**Kick-off: four-wheeled autonomous inspection robot**

A rental firm wants a robot that it can hire out by the month to substations, plants and parks. It drives a taught route by itself, stops at set points, takes daylight and thermal pictures of gauges and joints, records sound, samples the air for gas and reports by radio. Hirers will knock it, hose it down and load it into vans without training. We plan 120 a year.

**Targets**
- Pass an 800 mm gate, turn round in a 1.3 m aisle, stay below 900 mm in height and drive over loose objects 50 mm high.
- Weigh at most 90 kg ready to run. Carry 10 kg of the hirer's own sensors on the deck and 0.5 kg more at the cameras.
- Reach 1.4 m/s on the level and climb a 15 degree ramp fully laden.
- Run 5 hours at 200 W on average, then recharge unattended. The firm's 48 V dock stays as it is: two spring contacts 60 mm apart, 104 mm above the ground, reaching 120 mm in under the robot's tail, with an infrared beacon.
- Keep both cameras at least 600 mm above the ground. Aim them at any bearing, from 45 degrees down to 75 degrees up, and return to a taught aim within 0.5 degrees. Rain must not spoil the daylight picture.
- Protect all electrics to IP66, in full sun and up to 35 °C.
- Work among people: stop short of a person or a drop, stop when touched, and be stoppable by hand from either side.
- Let one person change the battery outdoors in 15 minutes, and push a dead robot away.

We have our own sheet-metal, welding, machining, printing and electronics shops, and regular suppliers for castings, forgings, mouldings, extrusions, formed plastics, rubber and coatings.

The designer's answer:

## What the site asks of the robot

I size for the limits: 90 kg plus 10.5 kg of payload is 986 N, or 246 N a wheel. The tyres are 250 mm.

- **Ramp:** 986 × sin 15° = 255 N, which is 255 × 0.125 / 4 = 8 N m a wheel.
- **Turning on the spot, dry asphalt (friction 0.8):** with wheelbase and track about equal, a tyre's drive force must match its sideways scrub, so 0.8 × 246 × 0.125 × 0.71 = 17 N m a wheel (14 at 81 kg), with 139 N of side force.
- **Energy:** 5 h × 200 W = 1,000 Wh.

## Layout

| Choice | Taken | Alternative | Why it loses |
|---|---|---|---|
| Steering | left and right wheels driven against each other | steered front wheels | at 35° lock and a 615 mm wheelbase, the outer rear wheel runs 615 / tan 35° + 350 = 1,230 mm from the turning centre: a 2.5 m circle |
| Camera height | fixed tower, tilt axis at 737 mm | telescopic mast | 600 mm is needed and 900 allowed; a mast adds sliding seals and moving cables |
| Weather seal | welded steel tub with a flat lid, inside an unsealed shell | sealed outer shell | tower, lidar, lamps and wheel arches all cut the shell, and every edge would need a seal |
| Battery access | door between the left wheels | through the lid | tower, shell and 18 lid screws would have to come off |
| Holding the camera's aim | worm drives | planetary gearmotors with brakes | two more brakes to house, feed and seal in little space |

Wheelbase (615) and track (620) are nearly equal, which keeps the turning circle small. The wheels have no suspension. That keeps the drives rigid on the tub, but on uneven ground one wheel can lift.

## Drives against loads

| Axis | Needs | Has |
|---|---|---|
| Wheel, four | 8 N m on the ramp, 17 turning, 35 turning with one wheel lifted | 200 W motor, 25:1: 14.4 N m rated, 40 peak |
| Tilt | 0.5 × 9.81 × 0.107 = 0.52 N m for the added sensor, centred 50 mm ahead of the pod's face | 2 N m rated |
| Pan | starting and stopping the head | 2 N m rated |
| Wiper | 1 N × 0.032 m = 0.03 N m at friction 1 | 0.1 N m rated |

Turning fully laden uses the wheel motors' peak range, so it is limited to 10 seconds in a minute. Even 35 N m then heats them like a steady 35 × √(10 / 60) = 14.3 N m, which is only 1% within their rating, at an assumed friction. Their heat in such turns is to be measured, and the 10 seconds cut if they run too hot. At 3,000 / 25 = 120 rpm the robot does 1.57 m/s.

Each axle runs in two 6204 bearings 20 mm apart, with the tyre's middle 25 mm outside the outer one. That bearing sees 246 × 45 / 20 = 554 N, plus 139 × 125 / 20 = 869 N in a turn, against about 6.5 kN static capacity; if one wheel lifts, two others carry twice as much, which still fits. A jaw coupling keeps wheel loads out of the gearbox. Its hubs clamp to 30 N m, less than the peak of 40, so keys back them up; its spider bears 42, but less when warm, so the torque that the drivers may give has to be worked out from the maker's heat factor.

For pan and for tilt, a stepper drives a 2:1 belt and a 40:1 worm: 0.08 × 80 × 0.47 = 3 N m at most. Efficiency below 50% means that the worm holds by itself. At 47% that is a near thing, and shaking can make it creep: holding with the motor off is to be tested, and if it slips, the worm needs a smaller lead angle, since a stop cuts the stepper's power. Mesh play is about 0.1 mm at a 20 mm radius, or 0.3°. An encoder on each output axis closes the loop. A 100 N shove at tilt height puts 100 × 130.5 / 18 = 725 N on the upper pan bearing, a 6804 good for about 2.4 kN.

## Touch, sight and stopping

Each end has a sprung bar. At its 10° stop it has given way by 13 mm, enough only from 0.15 m/s. Faster driving is allowed only forwards, with 1 m clear ahead of the lidar and range sensor. Braking takes 1.57² / (2 × 0.4 × 9.81) = 0.31 m in the wet, plus reaction. Down a wet 15° ramp it would take 1.57² / (2 × 9.81 × (0.4 × cos 15° − sin 15°)) = 0.98 m, so downhill speed is held to 0.8 m/s, which takes 0.26 m, and to 0.1 m/s wherever 0.15 is the limit on the level: from 0.15 m/s braking takes 9 mm and reaction 6, more than the bar gives, but from 0.1 m/s they take 8 mm together. At a friction of 0.35 that becomes 10 mm, all that the bar has left once its switch has tripped, so this limit is to be tested on a wet ramp. To hold both limits, the safety relay reads a slope sensor on the tray. It trips at 3°, up to which the limits for the level still do: from 0.15 m/s braking takes 0.15² / (2 × 9.81 × (0.4 × cos 3° − sin 3°)) = 3.3 mm there, and reaction 6, together 9.3 of the bar's 10 mm. This also hangs on the friction, so it belongs in the wet test; if it fails, the sensor must trip earlier or the limit come down. A stop button sits in each flank; both act through a safety relay.

## Pieces and processes at 120 a year

| Pieces | Material | Process and what it asks |
|---|---|---|
| Tub, wings, battery box, door | steel S235, mostly 1.5 and 2 mm | laser, bend, weld, powder coat; 6 mm plates behind wheel drives and bumper feet |
| Bumper bar and arms | steel S355 | bent 20 × 2 tube, laser-cut 10 mm arms; bush seats reamed after welding |
| Lid, deck frame, tower plates, skirts | aluminium 5052-H32 | laser, bend; clinched nuts, closed ones where the wall is sealed |
| Bearing housings, bumper feet, head | aluminium 6061-T6 | turn and mill; bearing seats bored true |
| Axle; wheel hub | stainless 420; steel C45 | turn and mill; the axle's seal land hardened and ground |
| Rims; camera pods | aluminium A356 | sand cast and turned; investment cast and milled at the mouth |
| Shell, hump, tower cheeks | ASA, 3 mm | vacuum form and rout; draft, round edges, slots for heat growth |
| Lamp bezels, button recesses, gear case | PA12 | powder sintering; no tools for small, awkward shapes |
| Worm; wheel | 16MnCr5; phosphor bronze | case hardened; hobbed without a throat, then run in |
| Gaskets | closed-cell EPDM foam | cut flat; metal stops set the squeeze from 3 to 2 mm |

Motors with gearbox and brake, battery, lidar, cameras, computer, safety relay, bearings, seals and airless tyres are bought.

## Power, heat and leads

The 48 V, 25 Ah iron-phosphate pack holds 1,200 Wh: 6 hours at 200 W, so 5 with a reserve. Computer and converters hang under the lid, away from the battery. Their 57 W passes through it to a fan-cooled sink: 57 × 0.2 K/W = 11 K above the air there.

Leads to the shell, tower, lidar and fan leave the tub through nine keyed sockets in the lid. Seven sit under hand holes in the deck frame, so the shell and tower leads plug in from above. A slip ring passes the endless pan; the tilt leads run through a hollow shaft with slack.

## Building and servicing it

Weld and coat the tub; add wall fittings, bumpers and bench-built wheel drives; lower in the loaded tray; close the lid; slide in the battery; add skirts, deck frame with lidar, shell, tower with head, and last the pods and cameras.

For a battery change, ten door screws and two screws under the left button recess come out. The door's skirts stay on it. For pushing, a small 24 V battery that goes out with every robot is plugged into the rescue socket, which alone feeds the brake release. The wheel brakes open while the key is turned and a hand switch on the battery's lead is held. Four brakes at 8 W and the safety relay at 4 take 36 W, so its 2 Ah last 48 / 36 = 1.3 hours.

## Check against the brief

| Target | Verdict |
|---|---|
| 800 mm gate | met without touch edges: 700 mm; they will take part of the 100 mm left, so driving through with them on is to be tested |
| 1.3 m aisle | met: turning circle at most 1.11 m over tyres and bars, and 2 × √(433² + 400²) = 1,180 mm with touch edges beside the tyres as wide as the gate; hirers' floors won't all be level, and with one wheel lifted, a fully laden turn on dry asphalt needs 35 N m a wheel, of 40 peak |
| Below 900 mm | met: 774 mm level, and about 845 with the pods upright |
| 50 mm objects | met between the wheels: 70 mm under the floor; a wheel climbing over one is to be tested |
| 90 kg | estimated at 81 kg without touch edges, scanners, lashing points and the deck's mounting points, which have 9 kg left; to be weighed |
| 10 kg and 0.5 kg payload | **missed** so far for the 10 kg: the wheels can carry it, but the deck has no mounting points for it; the deck frame lies almost wholly under tower, lidar and hump, so it must get arms with threaded points that show through the shell beside the tower. Met for the 0.5 kg: four blind M4 threads round the thermal window leave the pod sealed, and take a bracket that holds the small sensor beside the view |
| 1.4 m/s; 15° ramp | met: 1.57 m/s; ramp met by torque (8 of 14.4 N m), brake hold to be tested |
| 5 h at 200 W | met by calculation |
| Dock | met for the contacts: 60 mm apart at 104 mm, 88 mm in from the rear bar; unattended docking to be tested |
| Cameras above 600 mm | met: the windows stay above 665 mm at any tilt |
| Aim, 45° down to 75° up | met at any bearing: at 75° up a pod's tail hangs 107 mm below the axis, and the tower's roof lies 737 − 622 = 115 below it; with the axis 45 mm lower it would be only 70, and the pods, turned aside, would strike the roof from 30° up |
| Return within 0.5° | to be tested; play is 0.3° |
| Daylight picture in rain | wiper fitted; to be tested |
| Sound, gas, radio | fitted; to be tested |
| IP66 | to be tested; tub, head, pods and lamps are sealed, while the tower only sheds rain round sealed units |
| 35 °C in full sun | to be tested; the pack may charge at up to 55 °C |
| Stop short of people and drops | to be tested |
| Stop when touched | **partly missed**: only at the two ends, and only up to 0.15 m/s; touch-sensitive edges must line flanks and wheels, within the gate's width and clear of the battery door, and two safety-rated outdoor scanners, which between them see past the wheels on both sides, must slow the robot to 0.15 m/s before anyone ahead or beside can touch it |
| Stop by hand | met: one button a side |
| Battery in 15 minutes | to be tested: 12 screws |
| Push when dead | to be tested: key and rescue battery open the brakes even with a flat pack; the hand switch on the battery's lead closes them when let go, as a ramp pulls with up to 255 N |
| Knocks, loading into vans | not shown: it can drive up a 15° ramp, but the model has no lashing points yet; they, and how an untrained hirer loads it, have to be worked out, and knocks tested |

Other weak spots: the tray electronics are reached only with tower, shell and lid off, and the unthroated worm wheels would wear quickly if they ran for long at 2 N m; their life at the tilt's 0.52 N m has to be worked out before release.

The model below has no touch edges, scanners, lashing points or mounting points on the deck yet. What carries the edges past the wheels, where the scanners sit, and how the deck's points pass through the shell and leave it free to grow, has to be worked out, and all four must be in before it is released.

design.py (build123d, millimetres) builds the pieces and their assembly, and ends with product, the parts list, where each made piece names the folder of its shop programs. Its other words: bodies: what moves as one, the first standing still; joins: how the copies of a body hold; joints: a tree, each at 0 in the pose drawn; stops: copies that meet at the end of a range; couples: gears, screws, belts and cables; rolls: how it runs on the floor; springs: their two ends; cables: drawn only; order: each copy with the way it comes from, and how far; show: about six seconds of the product at work; along: threaded on before the wire is fixed; carries: the load of its use; yearly: how many are made in a year; spec: the ratings, loads, sizes and flows of such a product; drives: what moves each axis; tools: tool points with their payload. Part 1 of 5:

FILE: design.py
"""Four-wheeled inspection robot: skid-steered base, lidar and a pan-tilt head with a daylight and a thermal camera."""
import math
from collections import defaultdict
from functools import cache

from build123d import *


# Pieces are drawn with X forward, Y to the robot's left and Z up; ROBOT turns them to face -y.
ROBOT = Rot(0, 0, -90)
FORE, AFT, LEFT, RIGHT, UP, DOWN = (1, 0, 0), (-1, 0, 0), (0, 1, 0), (0, -1, 0), (0, 0, 1), (0, 0, -1)
BOTH = (1, -1)
CUT = Mode.SUBTRACT
PITCH = {2.5: 0.45, 3: 0.5, 4: 0.7, 5: 0.8, 6: 1, 8: 1, 12: 1}  # M8 and M12 are fine threads
CLEAR = {2.5: 2.9, 3: 3.4, 4: 4.5, 5: 5.5, 6: 6.6}
CLINCH = {3: (4.2, 6.3, 1.5), 4: (5.4, 7.9, 2), 5: (6.4, 8.7, 2)}  # hole, body, height
BLIND_NUT = (11.2, 7.1)  # height and depth of a clinch nut with a closed end
PILOT, SMALL_PILOT = 2.3, 1.7  # for tapping screws 2.9 and 2.2
SINK = {3: 6.8, 4: 9}  # countersink for ISO 10642
DOWEL_GRIP, DOWEL_PLAY = 0.02, 0.02  # a locating pin is pressed into one piece and slips into the other
THREADS = {"axle": 6.7, "rim": 10.5, "pedestal": 11.5, "tie": 11.5, "bracket": 9.5, "ear": 8, "frame": 7, "face": 6.5, "camera": 7.5,
           "plate": 13, "cradle": 7.2, "reader": 7, "sensor": 6}  # depths of blind threads
DRILL_POINT = 0.3  # of the diameter, at 118 degrees


def seats(points, out):
    """Places of screws: each origin lies where the head bears, with z pointing out of the work."""
    return [Plane(origin=p, z_dir=out).location for p in points]


def ring(count, circle, z, first=0):
    """Points spaced evenly round the z axis."""
    turns = [math.radians(first + k * 360 / count) for k in range(count)]
    return [(circle / 2 * math.cos(t), circle / 2 * math.sin(t), z) for t in turns]


def flanks(points, y):
    """The seats of a pattern of (x, z) on the left and on the right flank."""
    return {s: seats([(x, s * y, z) for x, z in points], (0, s, 0)) for s in BOTH}


# ---- Wheels; z runs outward along the axle from the robot's middle
WHEELBASE, TRACK, TYRE_D = 615, 620, 250
AXLE_Z, WHEEL_MID = TYRE_D / 2, TRACK / 2
RIM_FACE, RIM_D, RIM_LIP, RIM_BACK = 350, 184, 4, 274
BARREL_D, BARREL_BORE, DISH_D, DISH_FLOOR_D = 146, 130, 140, 94
HUB_FACE, WEB_TOP, HUB_TOP, HUB_D, HUB_BOSS_D = 311, 317, 320, 90, 52
AXLE_END, AXLE_HEAD_D, JOURNAL_D, STUB_D, STUB = 305, 35, 20, 14, (222, 251)
BEAD_RING_T, SIPES, SIPE_SLANT, TYRE_GRIP = 3, 60, 35, 1  # the barrel stretches the tyre, and lip and bead ring squeeze it
WHEEL_BEARINGS, WHEEL_BEARING = (258, 278), (20, 47, 14)  # 6204
HOUSING_END, HOUSING_D, FLANGE_T, FLANGE_SQUARE, FLANGE_D = 302, 60, 12, 96, 124
WHEEL_CLIP_Z, WHEEL_SEAL_Z, LOCKNUT_T = WHEEL_BEARINGS[1] + WHEEL_BEARING[2], 295, 6
KEY_W, KEY_L, KEY_Z = 5, 22, 238.5  # DIN 6885 key
COUPLING_L, COUPLING_D, COUPLING_HUB, SPIDER_BORE, JAWS, JAW_ANGLE, JAW_GAP = 66, 40, 25, 18, 3, 40, 2  # jaw coupling, size 19
COUPLING, COUPLING_ROOM = (STUB[1] - COUPLING_L, STUB[1]), 48  # from the gearbox's shoulder to the axle's; the bore clears its screws
CLAMP_SLIT, CLAMP_L, CLAMP_SEAT, CLAMP_HUBS = 1.5, 18.5, seats([(-14.5, 6, 11)], LEFT), (Pos(0, 0, COUPLING[0]), Pos(0, 0, COUPLING[1]) * Rot(180, 0, 0))
KEY_HOLE_D, KEY_HOLE_PITCH, KEY_HOLE_L, KEY_PLUG_L = 14, 1.5, 8, 10  # under the housing, where the line of the axle's clamp screw crosses the wall
KEY_HOLE = [Rot(0, 0, -32.5) * seats([(0, -HOUSING_D / 2, COUPLING[1] - CLAMP_SEAT[0].position.Z)], RIGHT)[0]]
ORING_D, ORING_CORD, ORING_GROOVE = 86, 2, (2.8, 1.55)
BONDED_SEALS, BONDED_SEAL_T = {4: (4.5, 7), 5: (5.7, 9)}, 1
MOTOR_SQUARE, MOTOR_PILOT, MOTOR_CIRCLE, OUTPUT_L, WHEEL_RATIO = 60, 50, 70, 35, 25  # 60 mm servo flange
GEARBOX_Z, STATOR_Z, BRAKE_Z, ENCODER_Z = 110, 52, 24, 6

# ---- Chassis
CLEARANCE, CHASSIS_TOP, CHASSIS_END, CHASSIS_SIDE, CHASSIS_CORNER = 70, 271, 414, 180, 18
BAY_END, BAY_SIDE, WALL, THIN = 180, 235, 2, 1.5
FLOOR_TOP, WALL_TOP = CLEARANCE + WALL, CHASSIS_TOP - WALL
WING_END = {1: 340, -1: 386}
WING_KNEE, WING_FOOT = 240, 213
HATCH, LID, LID_T = (370, 150), (394, 174), 3  # half sizes
GASKET_T, GASKET_GAP, LID_STOP_D = 3, 2, 10  # foam, squeezed by a third
LID_Z = CHASSIS_TOP + GASKET_GAP
LID_TOP = LID_Z + LID_T
AXLE_PLATE, AXLE_PLATE_T, MOTOR_WINDOW = (112, 130), 6, 62
BATTERY, BATTERY_HANDLE = (250, 325, 100), (100, 34, 12, 130)  # handle: width, reach, bar, z
PAD, PAD_GAP, PAD_X, PAD_Z = (34, 60, 6), 4.5, 85, 133  # the door squeezes the battery between four pads
RUNNER, RUNNER_X, RUNNER_END = 20, 90, 210  # square tubes that lift the battery over the door's sill
BOX_HALF, BOX_FLANGE, BOX_SIDE, BOX_LIP = BATTERY[0] / 2 + 2, 152, BATTERY[1] / 2 + PAD_GAP, 74
TRAY_Z, TRAY_T, TRAY_X, TRAY_SIDE = 198, 3, (-360, 235), 145
TRAY_SPACER_D, TRAY_SPACER_H = 14, 5  # they keep the tray's heat out of the battery box
BATTERY_Z, TRAY_TOP = FLOOR_TOP + RUNNER + THIN, TRAY_Z + TRAY_T
DOOR, DOORWAY, DOOR_Z, DOOR_Y = (324, 147), (284, 107), 144.5, BAY_SIDE + GASKET_GAP  # in the left bay
DOOR_FACE, DOOR_STOP = DOOR_Y + WALL, (40, DOOR_Y - BOX_SIDE, PAD[1])
DOUBLER, DOUBLER_T = (44, WALL_TOP - FLOOR_TOP - 4), 6  # behind each bumper foot
FRAME_SIDE, FRAME_FOOT, FRAME_TOP = 76, 98, 397
SKIRT_X, SKIRT_W, SKIRT_LOW = 79, 154, 166
CONNECTORS = {"Harness": (25, 32, 46), "Data": (16, 20, 40), "Coax": (12, 16, 30)}  # panel thread, the plug's diameter and length
LID_SOCKETS = {"left": ("Harness", -187, 0), "right": ("Harness", -125, 0), "antenna": ("Coax", -71, 0), "satellite": ("Coax", -10, 0),
               "thermal": ("Data", 40, 0), "zoom": ("Data", 92, 0), "tower": ("Harness", 148, 0), "lidar": ("Data", 200, -125),
               "fan": ("Data", 200, 125)}  # kind, x and y; each is keyed differently, and has 30 mm round its ring for the fingers
SOCKET_TAIL, SOCKET_FLANGE, SOCKET_NOSE = 9, 3, 10
HAND_HOLES, HAND_HOLE_W = [(-220, -48), (-36, 190)], 104  # in the deck frame, straight over the plugs
COOLER_X, COOLER, COOLER_FOOT, COOLER_DUCTS, DUCT_PITCH, VESA = 298, (140, 80, 83), (116, 6), 13, 5, 100  # hollow-fin heat sink over the computer's VESA 100 threads
FAN_SQUARE, FAN_T, FAN_BORE, FAN_HUB, FAN_PITCH, STIRRER_AT = 80, 25, 76, 36, 71.5, (-196, 50)  # 80 mm fans
CHARGE_Z, CHARGE_Y, CHARGE_T, CONTACT = 104, 30, 14, (44, 24, 3)
STUD_D, STUD_L = 5, 32
SWITCH_Z, SWITCH_L = 150, 34
PANEL_HOLE = 22.3  # 22 mm panel fitting
REAR_FITTINGS = {"Main switch": (22, 0, SWITCH_Z), "Vent": (12, 55, SWITCH_Z), "Docking sensor": (12, -55, SWITCH_Z),
                 "Brake release": (22, -40, 205), "Rescue socket": (16, 40, 205)}  # thread, y, z
FITTING_L, RANGE_Z, RANGE_TAIL = 20, (260, 255), 12  # a range sensor looks out through the nose, and one from under the tail
RANGE_BODY, RANGE_WINDOW, RANGE_LEAN = (40, -7, 15, 28), (20, 6), 24  # width, foot, top and reach from its stud; it looks so many degrees down
RANGE_SLOT = (64, 20, 6.2, (0, 268))  # in the nose, behind the bumper bar

FLANGE_SEATS = seats([(a * 37, b * 37, CHASSIS_SIDE + FLANGE_T) for a in BOTH for b in BOTH], UP)
GEARBOX_SEATS = seats(ring(4, MOTOR_CIRCLE, CHASSIS_SIDE + FLANGE_T, 45), UP)
HUB_SEATS = seats(ring(7, 24, 315.5, -90), UP)
RIM_SEATS = seats(ring(3, 74, WEB_TOP, -90), UP)
BEAD_SEATS = seats(ring(6, 138, RIM_BACK - BEAD_RING_T), DOWN)
WHEELS = {f"{end} {side}": Plane((a * WHEELBASE / 2, 0, AXLE_Z), x_dir=(-b, 0, 0), z_dir=(0, b, 0)).location
          for a, end in ((1, "front"), (-1, "rear")) for b, side in ((1, "left"), (-1, "right"))}
LID_SEATS = seats([(x, s * 162, LID_TOP) for x in range(-360, 361, 120) for s in BOTH] + [(a * 382, s * 60, LID_TOP) for a in BOTH for s in BOTH], UP)
TRAY_SEATS = seats([(a * 142, s * 120, TRAY_TOP) for a in BOTH for s in BOTH], UP)
FRAME_SEATS = seats([(x, s * 89, LID_TOP + WALL) for x in (-300, 0, 315) for s in BOTH], UP)
SKIRT_SEATS = {back: seats([(a * 57, back + THIN, 176) for a in BOTH], LEFT) for back in (BAY_SIDE, DOOR_FACE)}
DOOR_ROWS, DOOR_PITCH = [DOOR_Z + s * (DOOR[1] + DOORWAY[1]) / 4 for s in BOTH], 90
DOOR_SEATS = seats([(a * SKIRT_X + b * DOOR_PITCH / 2, DOOR_FACE, z) for z in DOOR_ROWS for a in BOTH for b in BOTH]
                   + [(a * (DOOR[0] + DOORWAY[0]) / 4, DOOR_FACE, DOOR_Z) for a in BOTH], LEFT)
REAR_SEATS = {name: Plane((-CHASSIS_END, y, z), x_dir=LEFT, z_dir=AFT).location for name, (_, y, z) in REAR_FITTINGS.items()}
RANGE_SEATS = [Plane((a * CHASSIS_END, 0, z), x_dir=(0, a, 0), z_dir=(a, 0, 0)).location for a, z in zip(BOTH, RANGE_Z)]
SOCKET_SEATS = {name: Pos(x, y, LID_TOP) for name, (_, x, y) in LID_SOCKETS.items()}
FAN_SEATS = seats([(a * FAN_PITCH / 2, b * FAN_PITCH / 2, FAN_T) for a in BOTH for b in BOTH], UP)
COOLER_FAN = Plane((COOLER_X + COOLER[0] / 2, 0, LID_TOP + COOLER[2] - FAN_SQUARE / 2), x_dir=LEFT, z_dir=FORE).location
STIRRER = Pos(*STIRRER_AT, TRAY_TOP)
CHARGE_SEATS = seats([(-CHASSIS_END + WALL, s * 64, CHARGE_Z) for s in BOTH], FORE)
CONTACT_SEATS = [Plane((-CHASSIS_END - CHARGE_T - 1, s * CHARGE_Y, CHARGE_Z), x_dir=LEFT, z_dir=AFT).location for s in BOTH]

# Units on the tray: centre, size and screws of each
TRAY_UNITS = {"Servo driver": ([(75, 66), (-290, 0)], (100, 150, 38), 4), "Router": ([(65, -90)], (100, 70, 28), 2),
              "Inertial unit": ([(0, -26)], (36, 44, 22), 2), "Safety relay": ([(190, 65)], (60, 120, 24), 2),
              "Amplifier": ([(-80, -11)], (70, 50, 24), 2), "Fuse block": ([(-70, -90)], (80, 80, 34), 2),
              "Contactor": ([(-190, -70)], (50, 60, 48), 2), "Slope sensor": ([(-5, 60)], (36, 44, 22), 2)}
# The hot ones hang by their base plates under the lid, away from the battery
LID_UNITS = {"Computer": ([(COOLER_X, 0)], (120, 140, 40), 4), "Converter 24 V": ([(272, 110)], (64, 70, 32), 2),
             "Converter 12 V": ([(272, -110)], (64, 70, 32), 2)}
UNITS = TRAY_UNITS | LID_UNITS
BOARD_T, BOARD_CORNER, BOARD_HOLE, BOARD_INSET, STANDOFF_L = 1.6, 2, 3.2, 4, 8
CONTROLLER, CONTROLLER_AT = (70, 100), (192, -66)
CONTROLLER_PLUGS = {name: (x, 35 - 14 * k) for x, names in ((-29, ("safety", "battery", "computer", "supply")),
                    (29, ("strobe left 1", "strobe left 2", "headlight left", "headlight right", "strobe right 1", "strobe right 2"))) for k, name in enumerate(names)}
CONTROLLER_PLUGS["docking sensor"] = (10, -35)
HEAD_BOARD, HEAD_BOARD_AT = (90, 64), (-80, 60)
HEAD_PLUGS = {"supply": (-25, -27), "computer": (-10, -27), "gas probe": (24, -27), "pan stepper": (-27, 27), "pan encoder": (-11, 27), "slip ring": (17, 27), "safety": (-40, -1)}

# ---- Bumpers
BAR_X, BAR_Z, BAR_D, BAR_WALL, BAR_CORNER, BAR_SWEEP, BAR_LEG, BAR_BEND = 507, 271, 20, 2, 182, 40, 94, 60
ARM_Y, ARM_T, ARM_W, ARM_X, ARM_KNEE = 98, 10, 8, 475, 229
PIVOT_X, PIVOT_Z, PIN_D, BUMPER_SWING = 434, 200, 5, 10
FOOT_W, FOOT_Z, FOOT_BACK, FOOT_SLOT, FOOT_NOSE, FOOT_LEDGE, SLOT_R = 24, (157, 210), 422, 446, 458, 187, 3
ARM_FLOAT, BUSH_D, TAPE_T = 2.25, 7, 0.25
BUSHES = {"Locating bush": 14, "Floating bush": ARM_T}  # lengths; one arm places the bar, the other floats by as much as welding leaves it off
TAIL_X, TAIL_Z, SPRING_Z, PLUG_L = (427, 438), 167, 175, 6
BUMPER_SPRING = dict(wire=1.1, outer=9, active_coils=4, free_length=16, fitted_length=FOOT_NOSE - PLUG_L - TAIL_X[1])
FOOT_SEATS = seats([(CHASSIS_END - WALL - DOUBLER_T, 0, z) for z in (163, 188)], AFT)
PIVOT_SEAT, PIVOT_BORE, PIN_BORE = seats([(PIVOT_X, FOOT_W / 2, PIVOT_Z)], LEFT), BUSH_D - 0.03, PIN_D - 0.03
SWITCH_SEATS, SENSOR_L = seats([(TAIL_X[0] - 1, 0, SPRING_Z)], AFT), 36
SWITCH_NUT_SEATS, SENSOR_HOLE = seats([(CHASSIS_END - WALL - DOUBLER_T, 0, SPRING_Z)], AFT), 9

# ---- Shell
SKIN, SEAM_X, LAP, STRAP_L, BOND, TRIM, TRIM_GAP = 3, 330, 14, 50, 0.1, 12, 0.2
HEM, CREASE, SHOULDER, DECK_FOOT, DECK_EDGE = (287, 224), (282, 334), (230, 381), (156, 388), (142, 400)  # (y, z)
DECK_Z, EDGE_R, FLANK_LEAN = DECK_EDGE[1], 5.5, (HEM[0] - CREASE[0]) / (CREASE[1] - HEM[1])
HULL = [(HEM[0] + 20 * FLANK_LEAN, HEM[1] - 20), CREASE, SHOULDER, DECK_FOOT]
END_DRAFT, HOOD_DRAFT = 2.6, (1.2, 2.6)  # nose and tail taper to leave their tools
HOODS = [Plane(Pos(SEAM_X, 0, DECK_Z) * Rot(0, angle, 0)) for angle in HOOD_DRAFT]  # tail, nose
CHINE, CHIN = (283, 316), (231, 252)
ARCH_X, ARCH_Z, ARCH_R = 322, 160, 154
FACET_IN, FACET_OUT, MASK_STEP, MASK_X = (452, 128), (384, 281), 2.5, 374  # (x, y)
NOSE_SLOPE, TAIL_SLOPE, TAIL_SHORT = ((378, 390), (452, 354)), ((380, 388), (449, 368)), 3  # (x, z)
HOOD_SLOPE, HOOD_PLAN, HOOD_LEAN = ((378, 400), (442, 367)), ((SEAM_X, 152), (380, 90), (442, 78)), 0.6
HOOD_CORNER = ((420, 101), (442, 76))  # (x, y)
END_HEM = (271, CHIN[1])  # tail, nose
END_ARCH = ([(-24, 300), (-11, 300), (36, 222), (-24, 222)], [(-24, 296), (-16, 296), (48, 243), (69.5, 243, 8.5), (82, 214), (-24, 214)])  # on the hood's plane
ARCH_DEPTH = (80, 160)
BADGE, BADGE_H = [(93, 294), (125, 322), (125, 362)], 5  # (y, z)
HUMP, HUMP_SIDE = [(270, 400), (322, 417), (338, 417), (372, 388)], (92, 116)
RECESS_W, RECESS_TOP, RECESS_BACK, RECESS_WALL = 108, 329, [(268, 329), (248, 276), (248, 230)], 2.5
RECESS_NOTCH = (RECESS_W / 2 + RECESS_WALL + 0.4, RECESS_TOP + 2.3)
STROBE_X, STROBE, STROBE_BODY, STROBE_LENS, STROBE_BOARD = 205, (102, 24), (84, 16), (39, 13, 2), (78, 12)
LAMP_MOUTH = [(26, 287), (114, 287), (145, 321), (114, 354), (26, 347)]  # along the facet, z
LAMP_LENS = [(52, 296), (114, 299), (130, 320), (114, 338), (52, 338)]
LAMP_RIM, LAMP_GAP, LAMP_FLANGE = 1.8, 0.4, 5
LAMP_DEPTH, LENS_T, LAMP_BACK, LAMP_BOARD, LAMP_MID = 20, 3, 30, (102, 54), (91, 319)
ANTENNA_AT, ANTENNA_TIP, ANTENNA_FOOT = (-382, -177, 389), 550, (28, 24, 15)
ANTENNA_SHOE, ANTENNA_HOLE, ANTENNA_THREAD, FERRULE_D, FERRULE_SINK = (54, 18), 16.3, 24, 20, 12  # N bulkhead in a 6 mm panel
ANTENNA_SHOULDER, N_PLUG_L, N_PLUG_GRIP = Pos(ANTENNA_AT) * Pos(0, 0, -FERRULE_SINK), 35, 10  # 14 mm of thread stand free for the N plug
RESET_AT, RESET_D, RESET_L, RESET_OPENING = (-329.5, -38, HUMP[1][1]), 12, 18, 36
SADDLE_X, SADDLE_Y, SADDLE, SADDLE_EYE = 88, 220, (10, 20, 9), -6  # under the screws on the shoulder
SHELL_SEATS = seats([(x, s * 58, DECK_Z) for x in (-252, 244) for s in BOTH], UP)
SHELL_SLOT = (6.5, CLEAR[4])  # under the screws' heads: the shell grows and shrinks from its button recesses
RECESS_SEATS = seats([(a * 60, 268, HEM[1] - THIN) for a in BOTH], DOWN)
NOSE_SEATS = seats([(FACET_IN[0] + TRIM_GAP, s * 121, 287) for s in BOTH], FORE)

FACET_WAY = Vector(FACET_OUT[0] - FACET_IN[0], FACET_OUT[1] - FACET_IN[1], 0).normalized()
FACET = Plane((*FACET_IN, 0), x_dir=FACET_WAY, z_dir=FACET_WAY.cross(Vector(UP)))
SLOPE_WAY = Vector(0, SHOULDER[0] - CREASE[0], SHOULDER[1] - CREASE[1]).normalized()
STROBE_PLANE = Plane(Vector(0, *CREASE) + SLOPE_WAY * 33, x_dir=AFT, z_dir=Vector(AFT).cross(SLOPE_WAY))
STROBE_SEATS = seats([(a * 46.5, 0, 1.5) for a in BOTH], UP)
STRAP_SEATS = [Plane((SEAM_X, s * (a[0] + b[0]) / 2, (a[1] + b[1]) / 2), x_dir=FORE, z_dir=(0, s * (b[1] - a[1]), a[0] - b[0])).location
               * Pos(0, 0, -LAP * math.tan(math.radians(END_DRAFT / 2))) * Rot(0, END_DRAFT / 2, 0) for a, b in ((CREASE, SHOULDER), (SHOULDER, DECK_FOOT)) for s in BOTH]
ROOF_WAY = Vector(0, DECK_FOOT[0] - SHOULDER[0], DECK_FOOT[1] - SHOULDER[1]).normalized()
SADDLE_SEATS = [Plane(Vector(a * SADDLE_X, *SHOULDER) + ROOF_WAY * (SHOULDER[0] - SADDLE_Y), x_dir=FORE, z_dir=ROOF_WAY.cross(Vector(FORE))).location for a in BOTH]
BUTTON_WAY = Vector(0, RECESS_BACK[0][0] - RECESS_BACK[1][0], RECESS_BACK[0][1] - RECESS_BACK[1][1])
BUTTON_PLANE = Plane(Vector(0, *RECESS_BACK[1]) + BUTTON_WAY / 2, x_dir=AFT, z_dir=Vector(AFT).cross(BUTTON_WAY))
LAMP_SEATS = seats([(LAMP_MID[0] + a * (LAMP_BOARD[0] / 2 - 5), LAMP_MID[1], -LAMP_BACK - BOARD_T) for a in BOTH], DOWN)

# ---- Lidar; z as in the robot
LIDAR_X, LIDAR_D, LIDAR_Z, LIDAR_WINDOW, LIDAR_TOP = 321, 86, 457, (473, 505), 516
PEDESTAL_D, PEDESTAL_BORE, PEDESTAL_WEB, POST_W, CAP_Z, CAP_BLEND, CAP_SINK = 106, 89, 6, 36, (518, 528), 10, 3.5
LIDAR_LEAD, LIDAR_LEAD_D, LIDAR_PINS, LIDAR_PIN_D = (-26, 0), 14, [(0, s * 32) for s in BOTH], 4
PEDESTAL_SEATS = seats(ring(4, 97.5, FRAME_TOP - WALL, 45), DOWN)
CAP_SEATS = seats([(-47, s * 10, CAP_Z[1] - CAP_SINK) for s in BOTH], UP)
LIDAR_SEAT = seats([(0, 0, LIDAR_Z - PEDESTAL_WEB)], DOWN)

# ---- Tower
CORE_SIDE, CORE_FOOT, CORE_X, CORE_NOSE, CORE_NOSE_SIDE = 49, 70, (-222, 190), 223, 35
CORE_IN = CORE_SIDE - WALL
GNSS_X, GNSS, SHELF_Z, SHELF = -262, (34, 9), 588, (56, 20)  # the satellite antenna stands above all metal near it, under the cheeks
CORE_OUTLINE = [(CORE_X[1], 400), (CORE_X[1], 612), (79, 612), (3, 565), (-159, 565), (-183, SHELF_Z), (-327, SHELF_Z), (-327, 491), (CORE_X[0], 412), (CORE_X[0], 400)]
CHEEK_SIDE, CHEEK_DRAFT, CHEEK_R, CHEEK_GAP, PANEL_H = 56, 2.6, 6, 0.6, 5
ROOF_FALL = math.tan(math.radians(CHEEK_DRAFT))
CHEEK_OUTLINE = [(237, 588), (237, 622), (76, 622), (0, 575), (-155, 575), (-189, 607), (-337, 607), (-337, 485), (-212, 390), (-20, 390), (205, 505)]
CHEEK_HEM = [(273, 599), (160, 535, 10.5), (160, 514), (42, 446), (8, 446, 10.5), (-50, 411)]  # a router leaves its corners round
CHEEK_SCRAP, CHEEK_HOLE = [*CHEEK_HEM, (-108, 376), (30, 376), (CHEEK_HEM[0][0], 490)], 3.8
CHEEK_BEVELS = [((237, 42), (218, CHEEK_SIDE)), ((-337, 48), (-328, CHEEK_SIDE))]  # (x, y)
CHEEK_PANEL = [(-303, 551), (-303, 489), (-186, 402), (-82, 402), (174, 551, 8)]
CHEEK_SEATS = flanks([(111, 605), (42, 581), (-76, 558), (-181, 577), (-318, 539), (-284, 469), (34, 456), (150, 523)], CHEEK_SIDE)
CHEEK_POST_D = 8
CHEEK_SLOT, CHEEK_FIXED_X = (6.5, 4), 100  # the front screws place a cheek; it grows and shrinks in slots under the heads of the others
CHEEK_FIXED = {s: [seat for seat in CHEEK_SEATS[s] if seat.position.X > CHEEK_FIXED_X] for s in BOTH}
PANEL_OUTLINE = [(-60, 416, 3), (168, 416, 10), (168, 552, 3), (140, 552, 3), (-60, 436, 3)]
PANEL_WINDOW = [(10, 426, 6), (156, 426, 8), (156, 504, 8)]
PANEL_SEATS = flanks([(-45, 427), (90, 502), (157, 543)], CORE_SIDE + THIN)  # under the cheeks
SHELF_SEATS = flanks([(GNSS_X + a * 16, SHELF_Z - 13) for a in BOTH], CORE_SIDE)
TIE_SEATS = flanks([(-190, 440), (-20, 530)], CORE_SIDE)
TIE_ENDS = seats([(0, 0, CORE_IN)], UP) + seats([(0, 0, -CORE_IN)], DOWN)
TIE_D, LOUVRES, LOUVRE_PITCH, LOUVRE_W, LOUVRE_SLOPE, FITTINGS, SPEAKER_Z = 12, 26, 6.5, 2, 26, (446, 548), 497
BRACKET_Z, BRACKET_BACK = (593, 603), 89
BRACKET_SEATS = flanks([(128, 598), (172, 598)], CORE_SIDE)
FRONT_SEATS = flanks([(182, 414), (182, 572)], CORE_SIDE)
CORE_SEATS = {s: seats([(x, s * 61, FRAME_TOP + WALL) for x in (-150, 115, 178)], UP) for s in BOTH}
SPEAKER_SEATS = seats([(206, 0, SPEAKER_Z + s * 27) for s in BOTH], AFT)
BEVEL_WAY = Vector(CHEEK_BEVELS[0][1][1] - CHEEK_BEVELS[0][0][1], CHEEK_BEVELS[0][0][0] - CHEEK_BEVELS[0][1][0], 0).normalized()
BEVEL_AT = (Vector(*CHEEK_BEVELS[0][0], 598) + Vector(*CHEEK_BEVELS[0][1], 598)) / 2 + BEVEL_WAY * BOND
BEVEL_SEATS = {s: seats([(BEVEL_AT.X, s * BEVEL_AT.Y, BEVEL_AT.Z)], (BEVEL_WAY.X, s * BEVEL_WAY.Y, 0)) for s in BOTH}

# ---- Head; x from the pan axis, z as in the robot
PAN_X, TILT_Z = 182, 737  # high enough for the pods' tails to clear the tower's roof
PLATE_SQUARE, PLATE_CORNER, PLATE_BEVEL, PLATE_TOP, NECK_D, HEAD_LOW = 72, 4, 2, 633, 50, 687
NECK_FLANGE, NECK_SINK_D = 8, 9.4  # the neck's screws sit deep in it, and clamp this much of it
COLLAR_SQUARE, COLLAR_CORNER, COLLAR_TOP, COLLAR_GAP = 84, 6, 625, 0.3
PLATE_FOOT, PLATE_LEDGE = 75, CHEEK_OUTLINE[1][1] + 2 * COLLAR_GAP  # the collar lies on this ledge
PLATE_SEAL_D, PLATE_SINK_D, PLATE_SINK = 58, 9.5, 5.5  # the O-ring runs round the plate's screws, pins and bore
SHAFT_D, SHAFT_BORE, SHAFT_COLLAR, SHAFT_FLAT, HEAD_BEARING, SEAL_BORE = 20, 12, 24, 9.3, (20, 32, 7), 28  # 6804
PAN_SPACER_L, PAN_SHAFT_END, SLIP_Z, SEAT_GRIP = 11, 564, 556, 0.015
CASE_ROOM = [(-77, 40.5, 3), (-12, 40.5, 3), (-12, 30, 3), (22, 30, 3), (33, 16, 3)]  # half the plan of the pan drive's case
CASE_WALL, CASE_FLOOR, CASE_EAR = 2.5, 3, (12, 5)
WAVE_GAP, JUNCTION = 0.8, ((32, 42), (-5, 17), (717, 759))
HEAD_OUTLINE = [(49, 697), (49, 766), (42, 774), (-32, 774), (-79, 771.5), (-83, 766), (-83, 705), (-76, HEAD_LOW), (42, HEAD_LOW)]
HEAD_ROOM, HEAD_IN, HEAD_SIDE = (-77, 42, 694, 768.5), 37, 43
COVER_SEATS = flanks([(45, 762), (44, 699), (-20, 690.5), (-76, 696), (-79.5, 761)], HEAD_SIDE)
COVER_PINS = flanks([(45.5, 731), (-48, 690.5)], HEAD_IN)
POD_IN, POD_X, POD_FRONT, POD_REAR, FACE_T = 58, (-106, 54), (64, 72, 11), (50, 44, 8), 3  # width, height, bevel
POD_CAP_X, POD_STEP, POD_TAPER = -96, 0.8, (POD_FRONT[1] - POD_REAR[1]) / 2 / (POD_X[1] - POD_X[0])
POD_WALL, POD_PAD, POD_END_T = 3.2, 5, 4  # the wall that carries the hub is thicker
MOUTH_WALL, MOUTH_RELIEF, MOUTH_LEAD, MOUTH_STEP_X, SPIGOT_PLAY = 3.8, 0.7, 0.6, 45.8, 0.1  # the O-ring passes the screw holes in the relief
FACE_SEAL_D, MOUTH_R, ROOM_R, RAMP_ANGLE = 64, 3 * ORING_CORD + ORING_GROOVE[1], 7, 30  # the ring is stretched by 4%, round corners of three cords
POD_MID, FACE_X = POD_IN + POD_FRONT[0] / 2, POD_X[1] + FACE_T
FACE_SEAL_X, FACE_SCREW_X = 42.9, 48.4
POD_HUB, POD_HUB_D, POD_FLANGE, TILT_SHAFT_END = (45, 55), 28, 42, 62
THERMAL_D, ZOOM_D, ZOOM_DROP, PORT_D, PORT_AT, WIPER_AT, WIPER_L = 36, 42, 10, 12, (75, 20), (104, 19), 50
THERMAL_SINK, THERMAL_BEZEL = 8.5, 1.5
CAMERA_X, CAMERA_EARS, WINDOW_T = 40, 23, 2
PLATE_SEATS = seats(ring(4, 47, BRACKET_Z[0] + PLATE_SINK, 45), DOWN)
NECK_SEATS = seats(ring(4, 37, HEAD_LOW - NECK_FLANGE, 45), DOWN)
PLATE_PINS = seats([(0, s * 24, BRACKET_Z[1]) for s in BOTH], DOWN)
CASE_SEATS = seats([(x, s * y, BRACKET_Z[0] - CASE_EAR[1]) for x, y in ((0, 39), (-86, 30)) for s in BOTH], DOWN)
SLIP_SEATS = seats([(0, s * 16, SLIP_Z - 2.5) for s in BOTH], DOWN)
POD_HUB_SEATS = seats(ring(4, 35, POD_HUB[1], 45), DOWN)
FACE_SEATS = [seat for s, y in ((1, 0), (-1, 15), (-1, -15))
              for seat in seats([(FACE_SCREW_X, POD_MID + y, s * (POD_FRONT[1] / 2 - (POD_X[1] - FACE_SCREW_X) * POD_TAPER))], (-POD_TAPER, 0, s))]
THERMAL_SEATS = seats([(CAMERA_X - 2, POD_MID + s * CAMERA_EARS, 0) for s in BOTH], AFT)
ZOOM_SEATS = seats([(CAMERA_X - 2, POD_MID + s * CAMERA_EARS, -ZOOM_DROP) for s in BOTH], AFT)
ADDED_SEATS = seats([(FACE_X, POD_MID + a * 22, b * 20) for a in BOTH for b in BOTH], FORE)  # for the hirer's own sensor

# ---- Worm drive of pan and tilt; z is the wheel's axis, x the worm's
MODULE, TEETH, WORM_D, PRESSURE, BACKLASH = 1, 40, 12, 20, 0.06
HELIX = math.degrees(math.asin(MODULE / WORM_D))
LEAD = math.pi * MODULE / math.cos(math.radians(HELIX))
GEAR_D = TEETH * LEAD / math.pi
GEAR_W, GEAR_BOSS, GEAR_HUB, GEAR_HUB_D, SET_SCREW_Z = 8, 7, -13, 30, -8.5
WORM_Y, WORM_L, WORM_ENDS, WORM_SHAFT = -26.1, 18, (-19, 17), (5, -24, 60)
PULLEY_TEETH, BELT_PITCH, BELT_X, BELT_W, PULLEY_X = (32, 16), 2, 31.5, 6, 25
STEPPER_Y, STEPPER, STEPPER_PILOT = WORM_Y - 33.6, (28, 40), 22  # NEMA 11
CRADLE_X, CRADLE_Y, CRADLE_Z, CRADLE_WEB = (17, 24), (-75.5, -15), (-15, 14), (-42, -34.5)
WORM_BEARING, WORM_PASSAGE, KEEPER_T = (5, 16, 5), 12, 2  # 625
BELT_TAKE_UP, STEPPER_SLOT_W = 0.6, 3  # the stepper slides either way to tension the belt
STEPPER_SEAT_D = STEPPER_PILOT + 2 * BELT_TAKE_UP
CRADLE_SEATS = seats([(x, sum(CRADLE_WEB) / 2, CRADLE_Z[0]) for x in (-11, 9)], DOWN)
CRADLE_PINS = seats([(a * sum(CRADLE_X) / 2, sum(CRADLE_WEB) / 2, CRADLE_Z[1]) for a in BOTH], DOWN)
PIN_REACH, PIN_SEAT = 3, {"cradle": 9, "frame": 5, "reader": 5, "plate": 6}  # how far a 3 mm pin stands out, and the depths of the seats
AXIS_RING, READ_HEAD = (40, 2.2), (20.5, 31.5, 26, 6)  # encoder on the axis: the ring's diameter and width; the head's radii, width and height
READER_Y = 27  # two dowels set the air gap of 0.5, and the face that the read head lies on puts it over the track
READER_PINS, READER_SEATS = (seats([(a * x, READER_Y, z) for a in BOTH], DOWN) for x, z in ((3.5, 0), (9.5, -READ_HEAD[3])))
READER_POST = (READ_HEAD[2], 9, -2 * GEAR_HUB - AXIS_RING[1])  # the tilt wheel lies the other way round, which takes its ring so far from the cover
STEPPER_SEATS = seats([(CRADLE_X[1], STEPPER_Y + a * 11.5, b * 11.5) for a in BOTH for b in BOTH], FORE)
KEEPER_SEATS = seats([(-CRADLE_X[1] - KEEPER_T, WORM_Y + s * 6, s * 10) for s in BOTH], AFT)
PAN_GEAR_Z, TILT_GEAR_Y = BRACKET_Z[0] - CRADLE_Z[1], CRADLE_Z[1] - HEAD_IN
PAN_DRIVE = Plane((0, 0, PAN_GEAR_Z), x_dir=RIGHT, z_dir=UP).location
TILT_DRIVE = Plane((0, TILT_GEAR_Y, TILT_Z), x_dir=DOWN, z_dir=RIGHT).location
PAN_READER, POST_FOOT = (drive * Pos(0, 0, CRADLE_Z[1]) for drive in (PAN_DRIVE, TILT_DRIVE))
TILT_READER = POST_FOOT * Pos(0, 0, -READER_POST[2])
TILT_SHOULDERS = (TILT_GEAR_Y - GEAR_HUB, HEAD_IN - HEAD_BEARING[2] - WAVE_GAP)
TILT_PORT_Y, TILT_PORT_D = 10, 11
TILT_PORT = seats([(0, SHAFT_COLLAR / 2, TILT_PORT_Y)], LEFT)
CASE_PORT = seats([(STEPPER_Y, 22, SLIP_Z)], DOWN)


# ---- Features; each works on the part that is being built
def outline(points, inset=0):
    """A closed sketch through (u, v) or (u, v, corner radius)."""
    with BuildSketch() as sketch:
        with BuildLine():
            Polyline([p[:2] for p in points], close=True)
        make_face()
        for u, v, radius in (p for p in points if len(p) == 3):
            fillet(sketch.vertices().sort_by_distance((u, v, 0))[0], radius)
        if inset:
            offset(amount=-inset, kind=Kind.INTERSECTION)
    return sketch.sketch


def box(u0, u1, v0, v1, radius=0):
    return [(u, v, radius) if radius else (u, v) for u, v in ((u0, v0), (u1, v0), (u1, v1), (u0, v1))]


def centred(width, height, radius=0, at=(0, 0)):
    return box(at[0] - width / 2, at[0] + width / 2, at[1] - height / 2, at[1] + height / 2, radius)


def mirrored(points):
    """Half an outline, completed across u = 0."""
    return [*points, *((-p[0], *p[1:]) for p in reversed(points))]


def pad(plane, shape, start, end, mode=Mode.ADD, taper=0):
    sketch = outline(shape) if isinstance(shape, list) else shape
    extrude(plane.offset(start) * sketch, end - start, dir=plane.z_dir, taper=taper, mode=mode)


def upright(shape, z0, z1, mode=Mode.ADD):
    pad(Plane.XY, shape, z0, z1, mode)


def lengthwise(shape, x0, x1, mode=Mode.ADD):
    pad(Plane.YZ, shape, x0, x1, mode)


def across(shape, y0, y1, mode=Mode.ADD):
    pad(Plane.XZ, shape, -y1, -y0, mode)


def strip(points, thickness, radius):
    """The section of bent sheet: its middle line runs through the points; radius is the inside one."""
    with BuildSketch() as sketch:
        with BuildLine():
            FilletPolyline(*points, radius=radius + thickness / 2)
            offset(amount=thickness / 2, side=Side.BOTH, kind=Kind.INTERSECTION)
        make_face()
        for end, before in ((points[0], points[1]), (points[-1], points[-2])):
            way = (Vector(end) - Vector(before)).normalized()
            with Locations(Location(end, math.degrees(math.atan2(way.Y, way.X)))):
                Rectangle(thickness, thickness * 1.01, align=(Align.MIN, Align.CENTER), mode=CUT)
    return sketch.sketch


def chamfered(profile):
    """Points (r, z) or (r, z, chamfer) as plain points."""
    plain = []
    for before, point, after in zip([profile[-1], *profile], profile, [*profile[1:], profile[0]]):
        here = Vector(point[:2])
        corners = [here + (Vector(p[:2]) - here).normalized() * point[2] for p in (before, after)] if len(point) == 3 else [here]
        plain += [(c.X, c.Y) for c in corners]
    return plain


def turned(profile, mode=Mode.ADD):
    revolve(Plane.XZ * outline(chamfered(profile)), Axis.Z, mode=mode)


def sleeve(bore, outside, z0, z1, edge=0):
    """The profile of a plain ring."""
    return [(r, z, edge) if edge and r else (r, z) for r, z in box(bore / 2, outside / 2, z0, z1)]


def rods(places, diameter, start, length, mode=Mode.ADD):
    """Cylinders that begin start below each seat and run on into the work."""
    with Locations([place * Pos(0, 0, -start) for place in places]):
        Cylinder(diameter / 2, length, align=(Align.CENTER, Align.CENTER, Align.MAX), mode=mode)


def holes(places, diameter, depth, start=0):
    rods(places, diameter, start, depth, CUT)


def tapped(places, size, depth, start=0, flat=False):
    """Blind threads, with the tap drill three pitches deeper; in a thin floor the drill is a flat one, and goes two."""
    core, floor = size - PITCH[size], depth + (2 if flat else 3) * PITCH[size]
    with BuildPart() as tool:
        turned([(0, 0), (size / 2, 0), (size / 2, -depth), (core / 2, -depth), (core / 2, -floor), (0, -floor - (0 if flat else DRILL_POINT * core))])
    with Locations([place * Pos(0, 0, -start) for place in places]):
        add(tool.part, mode=CUT)


def reamed(places, diameter, depth):
    """Blind pin holes that run from each seat the way it faces; the drill goes on a little."""
    core = round(diameter - 0.2, 1)
    with BuildPart() as tool:
        turned([(0, 0), (diameter / 2, 0), (diameter / 2, depth), (core / 2, depth), (core / 2, depth + 0.5), (0, depth + 0.5 + DRILL_POINT * core)])
    with Locations(places):
        add(tool.part, mode=CUT)


def face_groove(bore, z):
    """For an O-ring of that bore, in a face that looks down."""
    middle, (width, depth) = bore + ORING_CORD, ORING_GROOVE
    turned(sleeve(middle - width, middle + width, z, z + depth), CUT)


def reversed_seats(places):
    return [place * Rot(180, 0, 0) for place in places]


def countersunk(places, size, depth):
    holes(places, CLEAR[size], depth)
    with Locations(places):
        Cone(0, SINK[size] / 2, SINK[size] / 2, align=(Align.CENTER, Align.CENTER, Align.MAX), mode=CUT)


def shear(point, normal, inset=0):
    """Takes off all that lies beyond a plane."""
    split(bisect_by=Plane(point, z_dir=normal).offset(-inset), keep=Keep.BOTTOM)


def shear_top(a, b, inset=0):
    shear((a[0], 0, a[1]), (a[1] - b[1], 0, b[0] - a[0]), inset)


def shear_sides(a, b, inset=0, lean=0, z=0):
    for s in BOTH:
        normal = Vector(a[1] - b[1], s * (b[0] - a[0]), 0).normalized()
        shear((a[0], s * a[1], z), normal + Vector(0, 0, lean), inset)


def within(frames, places):
    return [frame * place for frame in frames for place in places]


def corners(size, inset=BOARD_INSET):
    return [(a * (size[0] / 2 - inset), b * (size[1] / 2 - inset)) for a in BOTH for b in BOTH]


def other_hand(part):
    with BuildPart() as other:
        mirror(part, Plane.XZ)
    return other.part


ORIGIN = [Location()]
ENDS = [Location(), Rot(0, 0, 180)]
FEET = [Pos(0, s * ARM_Y, 0) for s in BOTH]
SKIRTS = [Pos(a * SKIRT_X, 0, 0) for a in BOTH]
STROBES = [Pos(a * STROBE_X, 0, 0) * STROBE_PLANE.location for a in BOTH]
HEAD, LIDAR = Pos(PAN_X, 0, 0), Pos(LIDAR_X, 0, 0)
CONTROLLER_PLACE = Pos(*CONTROLLER_AT, TRAY_Z + STANDOFF_L)
HEAD_BOARD_PLACE = Pos(*HEAD_BOARD_AT, TRAY_Z + STANDOFF_L)


def board_seats(size):
    return seats([(*p, BOARD_T) for p in corners(size)], UP)


BOARD_SEATS = within([CONTROLLER_PLACE], board_seats(CONTROLLER)) + within([HEAD_BOARD_PLACE], board_seats(HEAD_BOARD))


def unit_holes(name):
    _, size, count = UNITS[name]
    if name in LID_UNITS:
        return corners((VESA, VESA), 0) if count == 4 else [(a * (size[0] / 2 - 8), 0) for a in BOTH]
    return corners(size, 8)[::1 if count == 4 else 3]


def unit_places(name):
    return [Pos(x, y, LID_Z) * Rot(180, 0, 0) if name in LID_UNITS else Pos(x, y, TRAY_TOP) * ENDS[x < -200] for x, y in UNITS[name][0]]


def unit_seats(name, grip):
    return within(unit_places(name), seats([(*p, -grip) for p in unit_holes(name)], DOWN))


# ---- Chassis
def plan(wings):
    """The outline of the chassis from above, at the floor or with the wings at the top."""
    half = []
    for a in BOTH:
        shoulder = WING_END[a] if wings else BAY_END
        quarter = [(a * CHASSIS_END, CHASSIS_SIDE, CHASSIS_CORNER), (a * shoulder, CHASSIS_SIDE), (a * shoulder, BAY_SIDE, 3)]
        half += quarter[::a]
    return [*half, *((x, -y, *r) for x, y, *r in reversed(half))]


def make_floor():
    with BuildPart() as part:
        upright(plan(False), CLEARANCE, FLOOR_TOP)
    return part.part


def make_top_frame():
    with BuildPart() as part:
        upright(plan(True), WALL_TOP, CHASSIS_TOP)
        upright(centred(2 * HATCH[0], 2 * HATCH[1], 12), WALL_TOP, CHASSIS_TOP, CUT)
        holes(LID_SEATS, CLINCH[5][0], 10)
    return part.part


def end_wall(end):
    x, y = end * (CHASSIS_END - WALL / 2), CHASSIS_SIDE - WALL / 2
    axles = [place for place in WHEELS.values() if place.position.X * end > 0]
    feet = within([ENDS[end < 0]], FEET)
    with BuildPart() as part:
        upright(strip([(end * BAY_END, y), (x, y), (x, -y), (end * BAY_END, -y)], WALL, CHASSIS_CORNER - WALL), FLOOR_TOP, WALL_TOP)
        for axle in axles:
            pad(Plane(axle), centred(MOTOR_WINDOW, MOTOR_WINDOW, 8), CHASSIS_SIDE - WALL, CHASSIS_SIDE, CUT)
        holes(within(axles, FLANGE_SEATS), 7, WALL, FLANGE_T)
        holes(within(feet, FOOT_SEATS), CLEAR[5], WALL, DOUBLER_T)
        holes(within(feet, SWITCH_NUT_SEATS), SENSOR_HOLE, WALL, DOUBLER_T)
        holes([RANGE_SEATS[end < 0]], 8.3, WALL)
        if end < 0:  # charging block and service fittings
            holes(CHARGE_SEATS, CLEAR[5], WALL)
            holes(CONTACT_SEATS, 20, 2 * CHARGE_T)
            for name, (size, _, _) in REAR_FITTINGS.items():
                holes([REAR_SEATS[name]], size + 0.3, WALL)
    return part.part


def make_front_wall():
    return end_wall(1)


def make_rear_wall():
    return end_wall(-1)


def make_wall_doubler():
    """It carries a bumper foot's moment to the floor and the top frame."""
    with BuildPart() as part:
        lengthwise(centred(*DOUBLER, 6, (0, (FLOOR_TOP + WALL_TOP) / 2)), CHASSIS_END - WALL - DOUBLER_T, CHASSIS_END - WALL)
        holes(FOOT_SEATS, CLEAR[5], DOUBLER_T)
        holes(SWITCH_NUT_SEATS, SENSOR_HOLE, DOUBLER_T)
    return part.part


def bay_channel():
    x, y = BAY_END - THIN / 2, BAY_SIDE - THIN / 2
    upright(strip([(x, CHASSIS_SIDE - WALL), (x, y), (-x, y), (-x, CHASSIS_SIDE - WALL)], THIN, THIN), FLOOR_TOP, WALL_TOP)


def make_side_bay():
    with BuildPart() as part:
        bay_channel()
        holes(within(SKIRTS, SKIRT_SEATS[BAY_SIDE]), CLINCH[4][0], THIN, THIN)
    return part.part


def make_door_bay():
    """The left bay, through which the battery slides out."""
    with BuildPart() as part:
        bay_channel()
        across(centred(*DOORWAY, 6, (0, DOOR_Z)), BAY_SIDE - THIN, BAY_SIDE, CUT)
        holes(DOOR_SEATS, CLINCH[5][0], 10)
    return part.part


def make_battery_door():
    with BuildPart() as part:
        across(centred(*DOOR, 10, (0, DOOR_Z)), DOOR_Y, DOOR_FACE)
        holes(DOOR_SEATS, CLEAR[5], WALL)
        holes(within(SKIRTS, SKIRT_SEATS[DOOR_FACE]), CLINCH[4][0], WALL, THIN)
    return part.part


def make_door_gasket():
    with BuildPart() as part:
        across(centred(*DOOR, 10, (0, DOOR_Z)), BAY_SIDE, BAY_SIDE + GASKET_T)
        across(centred(*DOORWAY, 6, (0, DOOR_Z)), BAY_SIDE, DOOR_FACE, CUT)
        holes(DOOR_SEATS, LID_STOP_D + 0.4, 10)
    return part.part


TUBE_R = 2 * THIN


def box_tube(width, height, length):
    with BuildPart() as part:
        upright(centred(width, height, TUBE_R), -length / 2, length / 2)
        upright(centred(width - 2 * THIN, height - 2 * THIN, TUBE_R - THIN), -length / 2, length / 2, CUT)
    return part.part


def make_door_stop():
    return box_tube(*DOOR_STOP)


def make_battery_runner():
    return box_tube(RUNNER, RUNNER, 2 * RUNNER_END)

def wing(end):
    """The upper tier over a wheel, drawn about the middle of its length."""
    y, half = BAY_SIDE - THIN / 2, (WING_END[end] - THIN - BAY_END) / 2
    with BuildPart() as part:
        lengthwise(strip([(y, WALL_TOP), (y, WING_KNEE), (CHASSIS_SIDE + 0.4, WING_FOOT)], THIN, THIN), -half, half)
    return part.part


def make_front_wing():
    return wing(1)


def make_rear_wing():
    return wing(-1)


def make_wing_cap():
    with BuildPart() as part:
        lengthwise([(CHASSIS_SIDE, WALL_TOP), (BAY_SIDE, WALL_TOP), (BAY_SIDE, WING_KNEE - 0.5), (CHASSIS_SIDE, WING_FOOT - 1)], -THIN / 2, THIN / 2)
    return part.part


def make_axle_plate():
    inner, low = CHASSIS_SIDE - WALL, FLOOR_TOP - AXLE_Z + 4
    with BuildPart() as part:
        upright(box(-AXLE_PLATE[0] / 2, AXLE_PLATE[0] / 2, low, low + AXLE_PLATE[1], 8), inner - AXLE_PLATE_T, inner)
        upright(centred(MOTOR_WINDOW, MOTOR_WINDOW, 8), inner - AXLE_PLATE_T, inner, CUT)
        holes(FLANGE_SEATS, 6, 30)
    return part.part


def make_battery_box():
    """A trough that is open toward the door."""
    x, y, low, high = BOX_HALF + THIN / 2, BOX_SIDE + THIN / 2, BATTERY_Z - THIN / 2, TRAY_Z - TRAY_SPACER_H - THIN / 2
    with BuildPart() as part:
        across(strip(mirrored([(BOX_FLANGE, high), (x, high), (x, low)]), THIN, THIN), -BATTERY[1] / 2, BATTERY[1] / 2)
        lengthwise(strip([(-y, low + BOX_LIP), (-y, low), (0, low)], THIN, THIN), -BOX_HALF + 20, BOX_HALF - 20)
        holes(TRAY_SEATS, CLINCH[5][0], 20)
    return part.part


def make_battery_pad():
    with BuildPart() as part:
        upright(centred(*PAD[:2], 3), 0, PAD[2])
    return part.part


def make_tray():
    with BuildPart() as part:
        upright(box(*TRAY_X, -TRAY_SIDE, TRAY_SIDE, 15), TRAY_Z, TRAY_TOP)
        holes(TRAY_SEATS, CLEAR[5], TRAY_T)
        holes([seat for name in TRAY_UNITS for seat in unit_seats(name, TRAY_T)], CLEAR[4], TRAY_T)
        holes([STIRRER], FAN_BORE, TRAY_T)
        holes(within([STIRRER], FAN_SEATS), CLINCH[4][0], TRAY_T, FAN_T)
        holes(BOARD_SEATS, CLINCH[3][0], 20)
    return part.part


def make_lid_gasket():
    with BuildPart() as part:
        upright(centred(2 * LID[0], 2 * LID[1], 14), CHASSIS_TOP, CHASSIS_TOP + GASKET_T)
        upright(centred(2 * HATCH[0], 2 * HATCH[1], 12), CHASSIS_TOP, LID_TOP, CUT)
        holes(LID_SEATS, LID_STOP_D + 0.4, 10)
    return part.part


def make_lid_stop():
    """The lid's screws clamp through it, which sets the gasket's squeeze."""
    with BuildPart() as part:
        turned(sleeve(CLEAR[5], LID_STOP_D, 0, GASKET_GAP))
    return part.part


def make_lid():
    with BuildPart() as part:
        upright(centred(2 * LID[0], 2 * LID[1], 14), LID_Z, LID_TOP)
        holes(LID_SEATS, CLEAR[5], LID_T)
        holes(FRAME_SEATS, CLINCH[5][0], 10)
        holes([seat for name in LID_UNITS for seat in unit_seats(name, LID_T)], CLEAR[4], LID_T)
        for name, (kind, _, _) in LID_SOCKETS.items():
            holes([SOCKET_SEATS[name]], CONNECTORS[kind][0] + 0.3, LID_T)
    return part.part


def make_deck_frame():
    y, low, high = FRAME_SIDE - WALL / 2, LID_TOP + WALL / 2, FRAME_TOP - WALL / 2
    with BuildPart() as part:
        lengthwise(strip(mirrored([(FRAME_FOOT, low), (y, low), (y, high)]), WALL, WALL), -SEAM_X, SEAM_X)
        rods(seats([(LIDAR_X, 0, FRAME_TOP)], UP), PEDESTAL_D, 0, WALL)
        upright(centred(RESET_OPENING, RESET_OPENING, 8, RESET_AT[:2]), high - WALL, FRAME_TOP, CUT)
        for x in (-255, -95, 65, 225):
            across(centred(120, 66, 20, (x, 336)), -FRAME_FOOT, FRAME_FOOT, CUT)
        for x0, x1 in HAND_HOLES:
            upright(box(x0, x1, -HAND_HOLE_W / 2, HAND_HOLE_W / 2, 20), high - WALL, FRAME_TOP, CUT)
        holes(seats([(LIDAR_X, 0, FRAME_TOP)], UP), 70, WALL)
        holes(FRAME_SEATS, CLEAR[5], WALL)
        holes(CORE_SEATS[1] + CORE_SEATS[-1], CLINCH[5][0], 10)
        holes(SHELL_SEATS, CLINCH[4][0], 10)
        holes(within([LIDAR], PEDESTAL_SEATS), CLEAR[4], WALL)
    return part.part


def skirt(back):
    """A ribbed bracket under the flank: a back, a shelf and a gusset at each end."""
    half, y, shelf = SKIRT_W / 2 - THIN / 2, back + THIN / 2, HEM[1] - THIN / 2
    upright(strip(mirrored([(half, HEM[0]), (half, y)]), THIN, THIN), SKIRT_LOW, HEM[1] - 3 * THIN)
    lengthwise([(back + 9, SKIRT_LOW), (HEM[0], SKIRT_LOW), (HEM[0], HEM[1] - 7)], -SKIRT_W, SKIRT_W, CUT)
    lengthwise(strip([(y, SKIRT_LOW), (y, shelf), (HEM[0], shelf)], THIN, THIN), 3 * THIN - half, half - 3 * THIN)
    holes(SKIRT_SEATS[back], CLEAR[4], THIN)
    holes(within(SKIRTS, RECESS_SEATS), 4, THIN)


def make_skirt():
    with BuildPart() as part:
        skirt(BAY_SIDE)
    return part.part


def make_door_skirt():
    """It comes off with the door, whose upper screws are reached through it."""
    with BuildPart() as part:
        skirt(DOOR_FACE)
        holes(seats([(a * DOOR_PITCH / 2, DOOR_FACE + THIN, DOOR_ROWS[0]) for a in BOTH], LEFT), 11, THIN)
    return part.part


def make_charge_block():
    face = -CHASSIS_END - CHARGE_T
    with BuildPart() as part:
        lengthwise(centred(148, 36, 6, (0, CHARGE_Z)), face, -CHASSIS_END)
        rods(CONTACT_SEATS, 19.5, CHARGE_T, WALL + 2)
        for s in BOTH:
            lengthwise(centred(CONTACT[0] + 0.5, CONTACT[1] + 0.5, 3, (s * CHARGE_Y, CHARGE_Z)), face, face + CONTACT[2] - 1, CUT)
        holes(CONTACT_SEATS, CLEAR[STUD_D], 30)
        holes(CHARGE_SEATS, 6, 11, WALL)
    return part.part


def make_charge_contact():
    with BuildPart() as part:
        upright(centred(*CONTACT[:2], 3), -CONTACT[2], 0)
        holes(ORIGIN, STUD_D, CONTACT[2])
    return part.part


# ---- Wheel drives
WHEEL_CLIP = (49.5, 1.85)  # groove for DIN 472, 47 mm
HOUSING = [(MOTOR_PILOT / 2 + 0.01, CHASSIS_SIDE, 0.5), (FLANGE_D / 2, CHASSIS_SIDE, 0.5), (FLANGE_D / 2, CHASSIS_SIDE + FLANGE_T, 0.5),
           (HOUSING_D / 2, CHASSIS_SIDE + FLANGE_T), (HOUSING_D / 2, HOUSING_END, 1), (WHEEL_BEARING[1] / 2, HOUSING_END, 0.8),
           (WHEEL_BEARING[1] / 2, WHEEL_CLIP_Z + WHEEL_CLIP[1]), (WHEEL_CLIP[0] / 2, WHEEL_CLIP_Z + WHEEL_CLIP[1]), (WHEEL_CLIP[0] / 2, WHEEL_CLIP_Z),
           (WHEEL_BEARING[1] / 2, WHEEL_CLIP_Z), (WHEEL_BEARING[1] / 2, WHEEL_BEARINGS[0]), (20.5, WHEEL_BEARINGS[0]),
           (20.5, COUPLING[1] + 4), (COUPLING_ROOM / 2, COUPLING[1] - 2), (COUPLING_ROOM / 2, CHASSIS_SIDE + 5), (MOTOR_PILOT / 2 + 0.01, CHASSIS_SIDE + 5)]
RELIEF_D, RELIEF_W, CENTRE_HOLE, HUB_SINK_D = 18.4, 2, (4, 3.5), 7.6
AXLE_THREAD = (STUB[1], WHEEL_BEARINGS[0] - 0.5)  # M20 x 1
AXLE = [(0, STUB[0] + CENTRE_HOLE[1]), (CENTRE_HOLE[0] / 2, STUB[0]), (STUB_D / 2 - 0.015, STUB[0], 0.8), (STUB_D / 2 - 0.015, STUB[1]), (JOURNAL_D / 2, STUB[1], 0.8), (JOURNAL_D / 2, AXLE_THREAD[1]),
        (RELIEF_D / 2, AXLE_THREAD[1]), (RELIEF_D / 2, AXLE_THREAD[1] + RELIEF_W), (JOURNAL_D / 2 + 0.004, AXLE_THREAD[1] + RELIEF_W),
        (JOURNAL_D / 2 + 0.004, WHEEL_CLIP_Z), (13.5, WHEEL_CLIP_Z), (13.5, WHEEL_CLIP_Z + 3),
        (AXLE_HEAD_D / 2 - 0.015, WHEEL_CLIP_Z + 3, 1), (AXLE_HEAD_D / 2 - 0.015, AXLE_END, 0.5), (0, AXLE_END)]
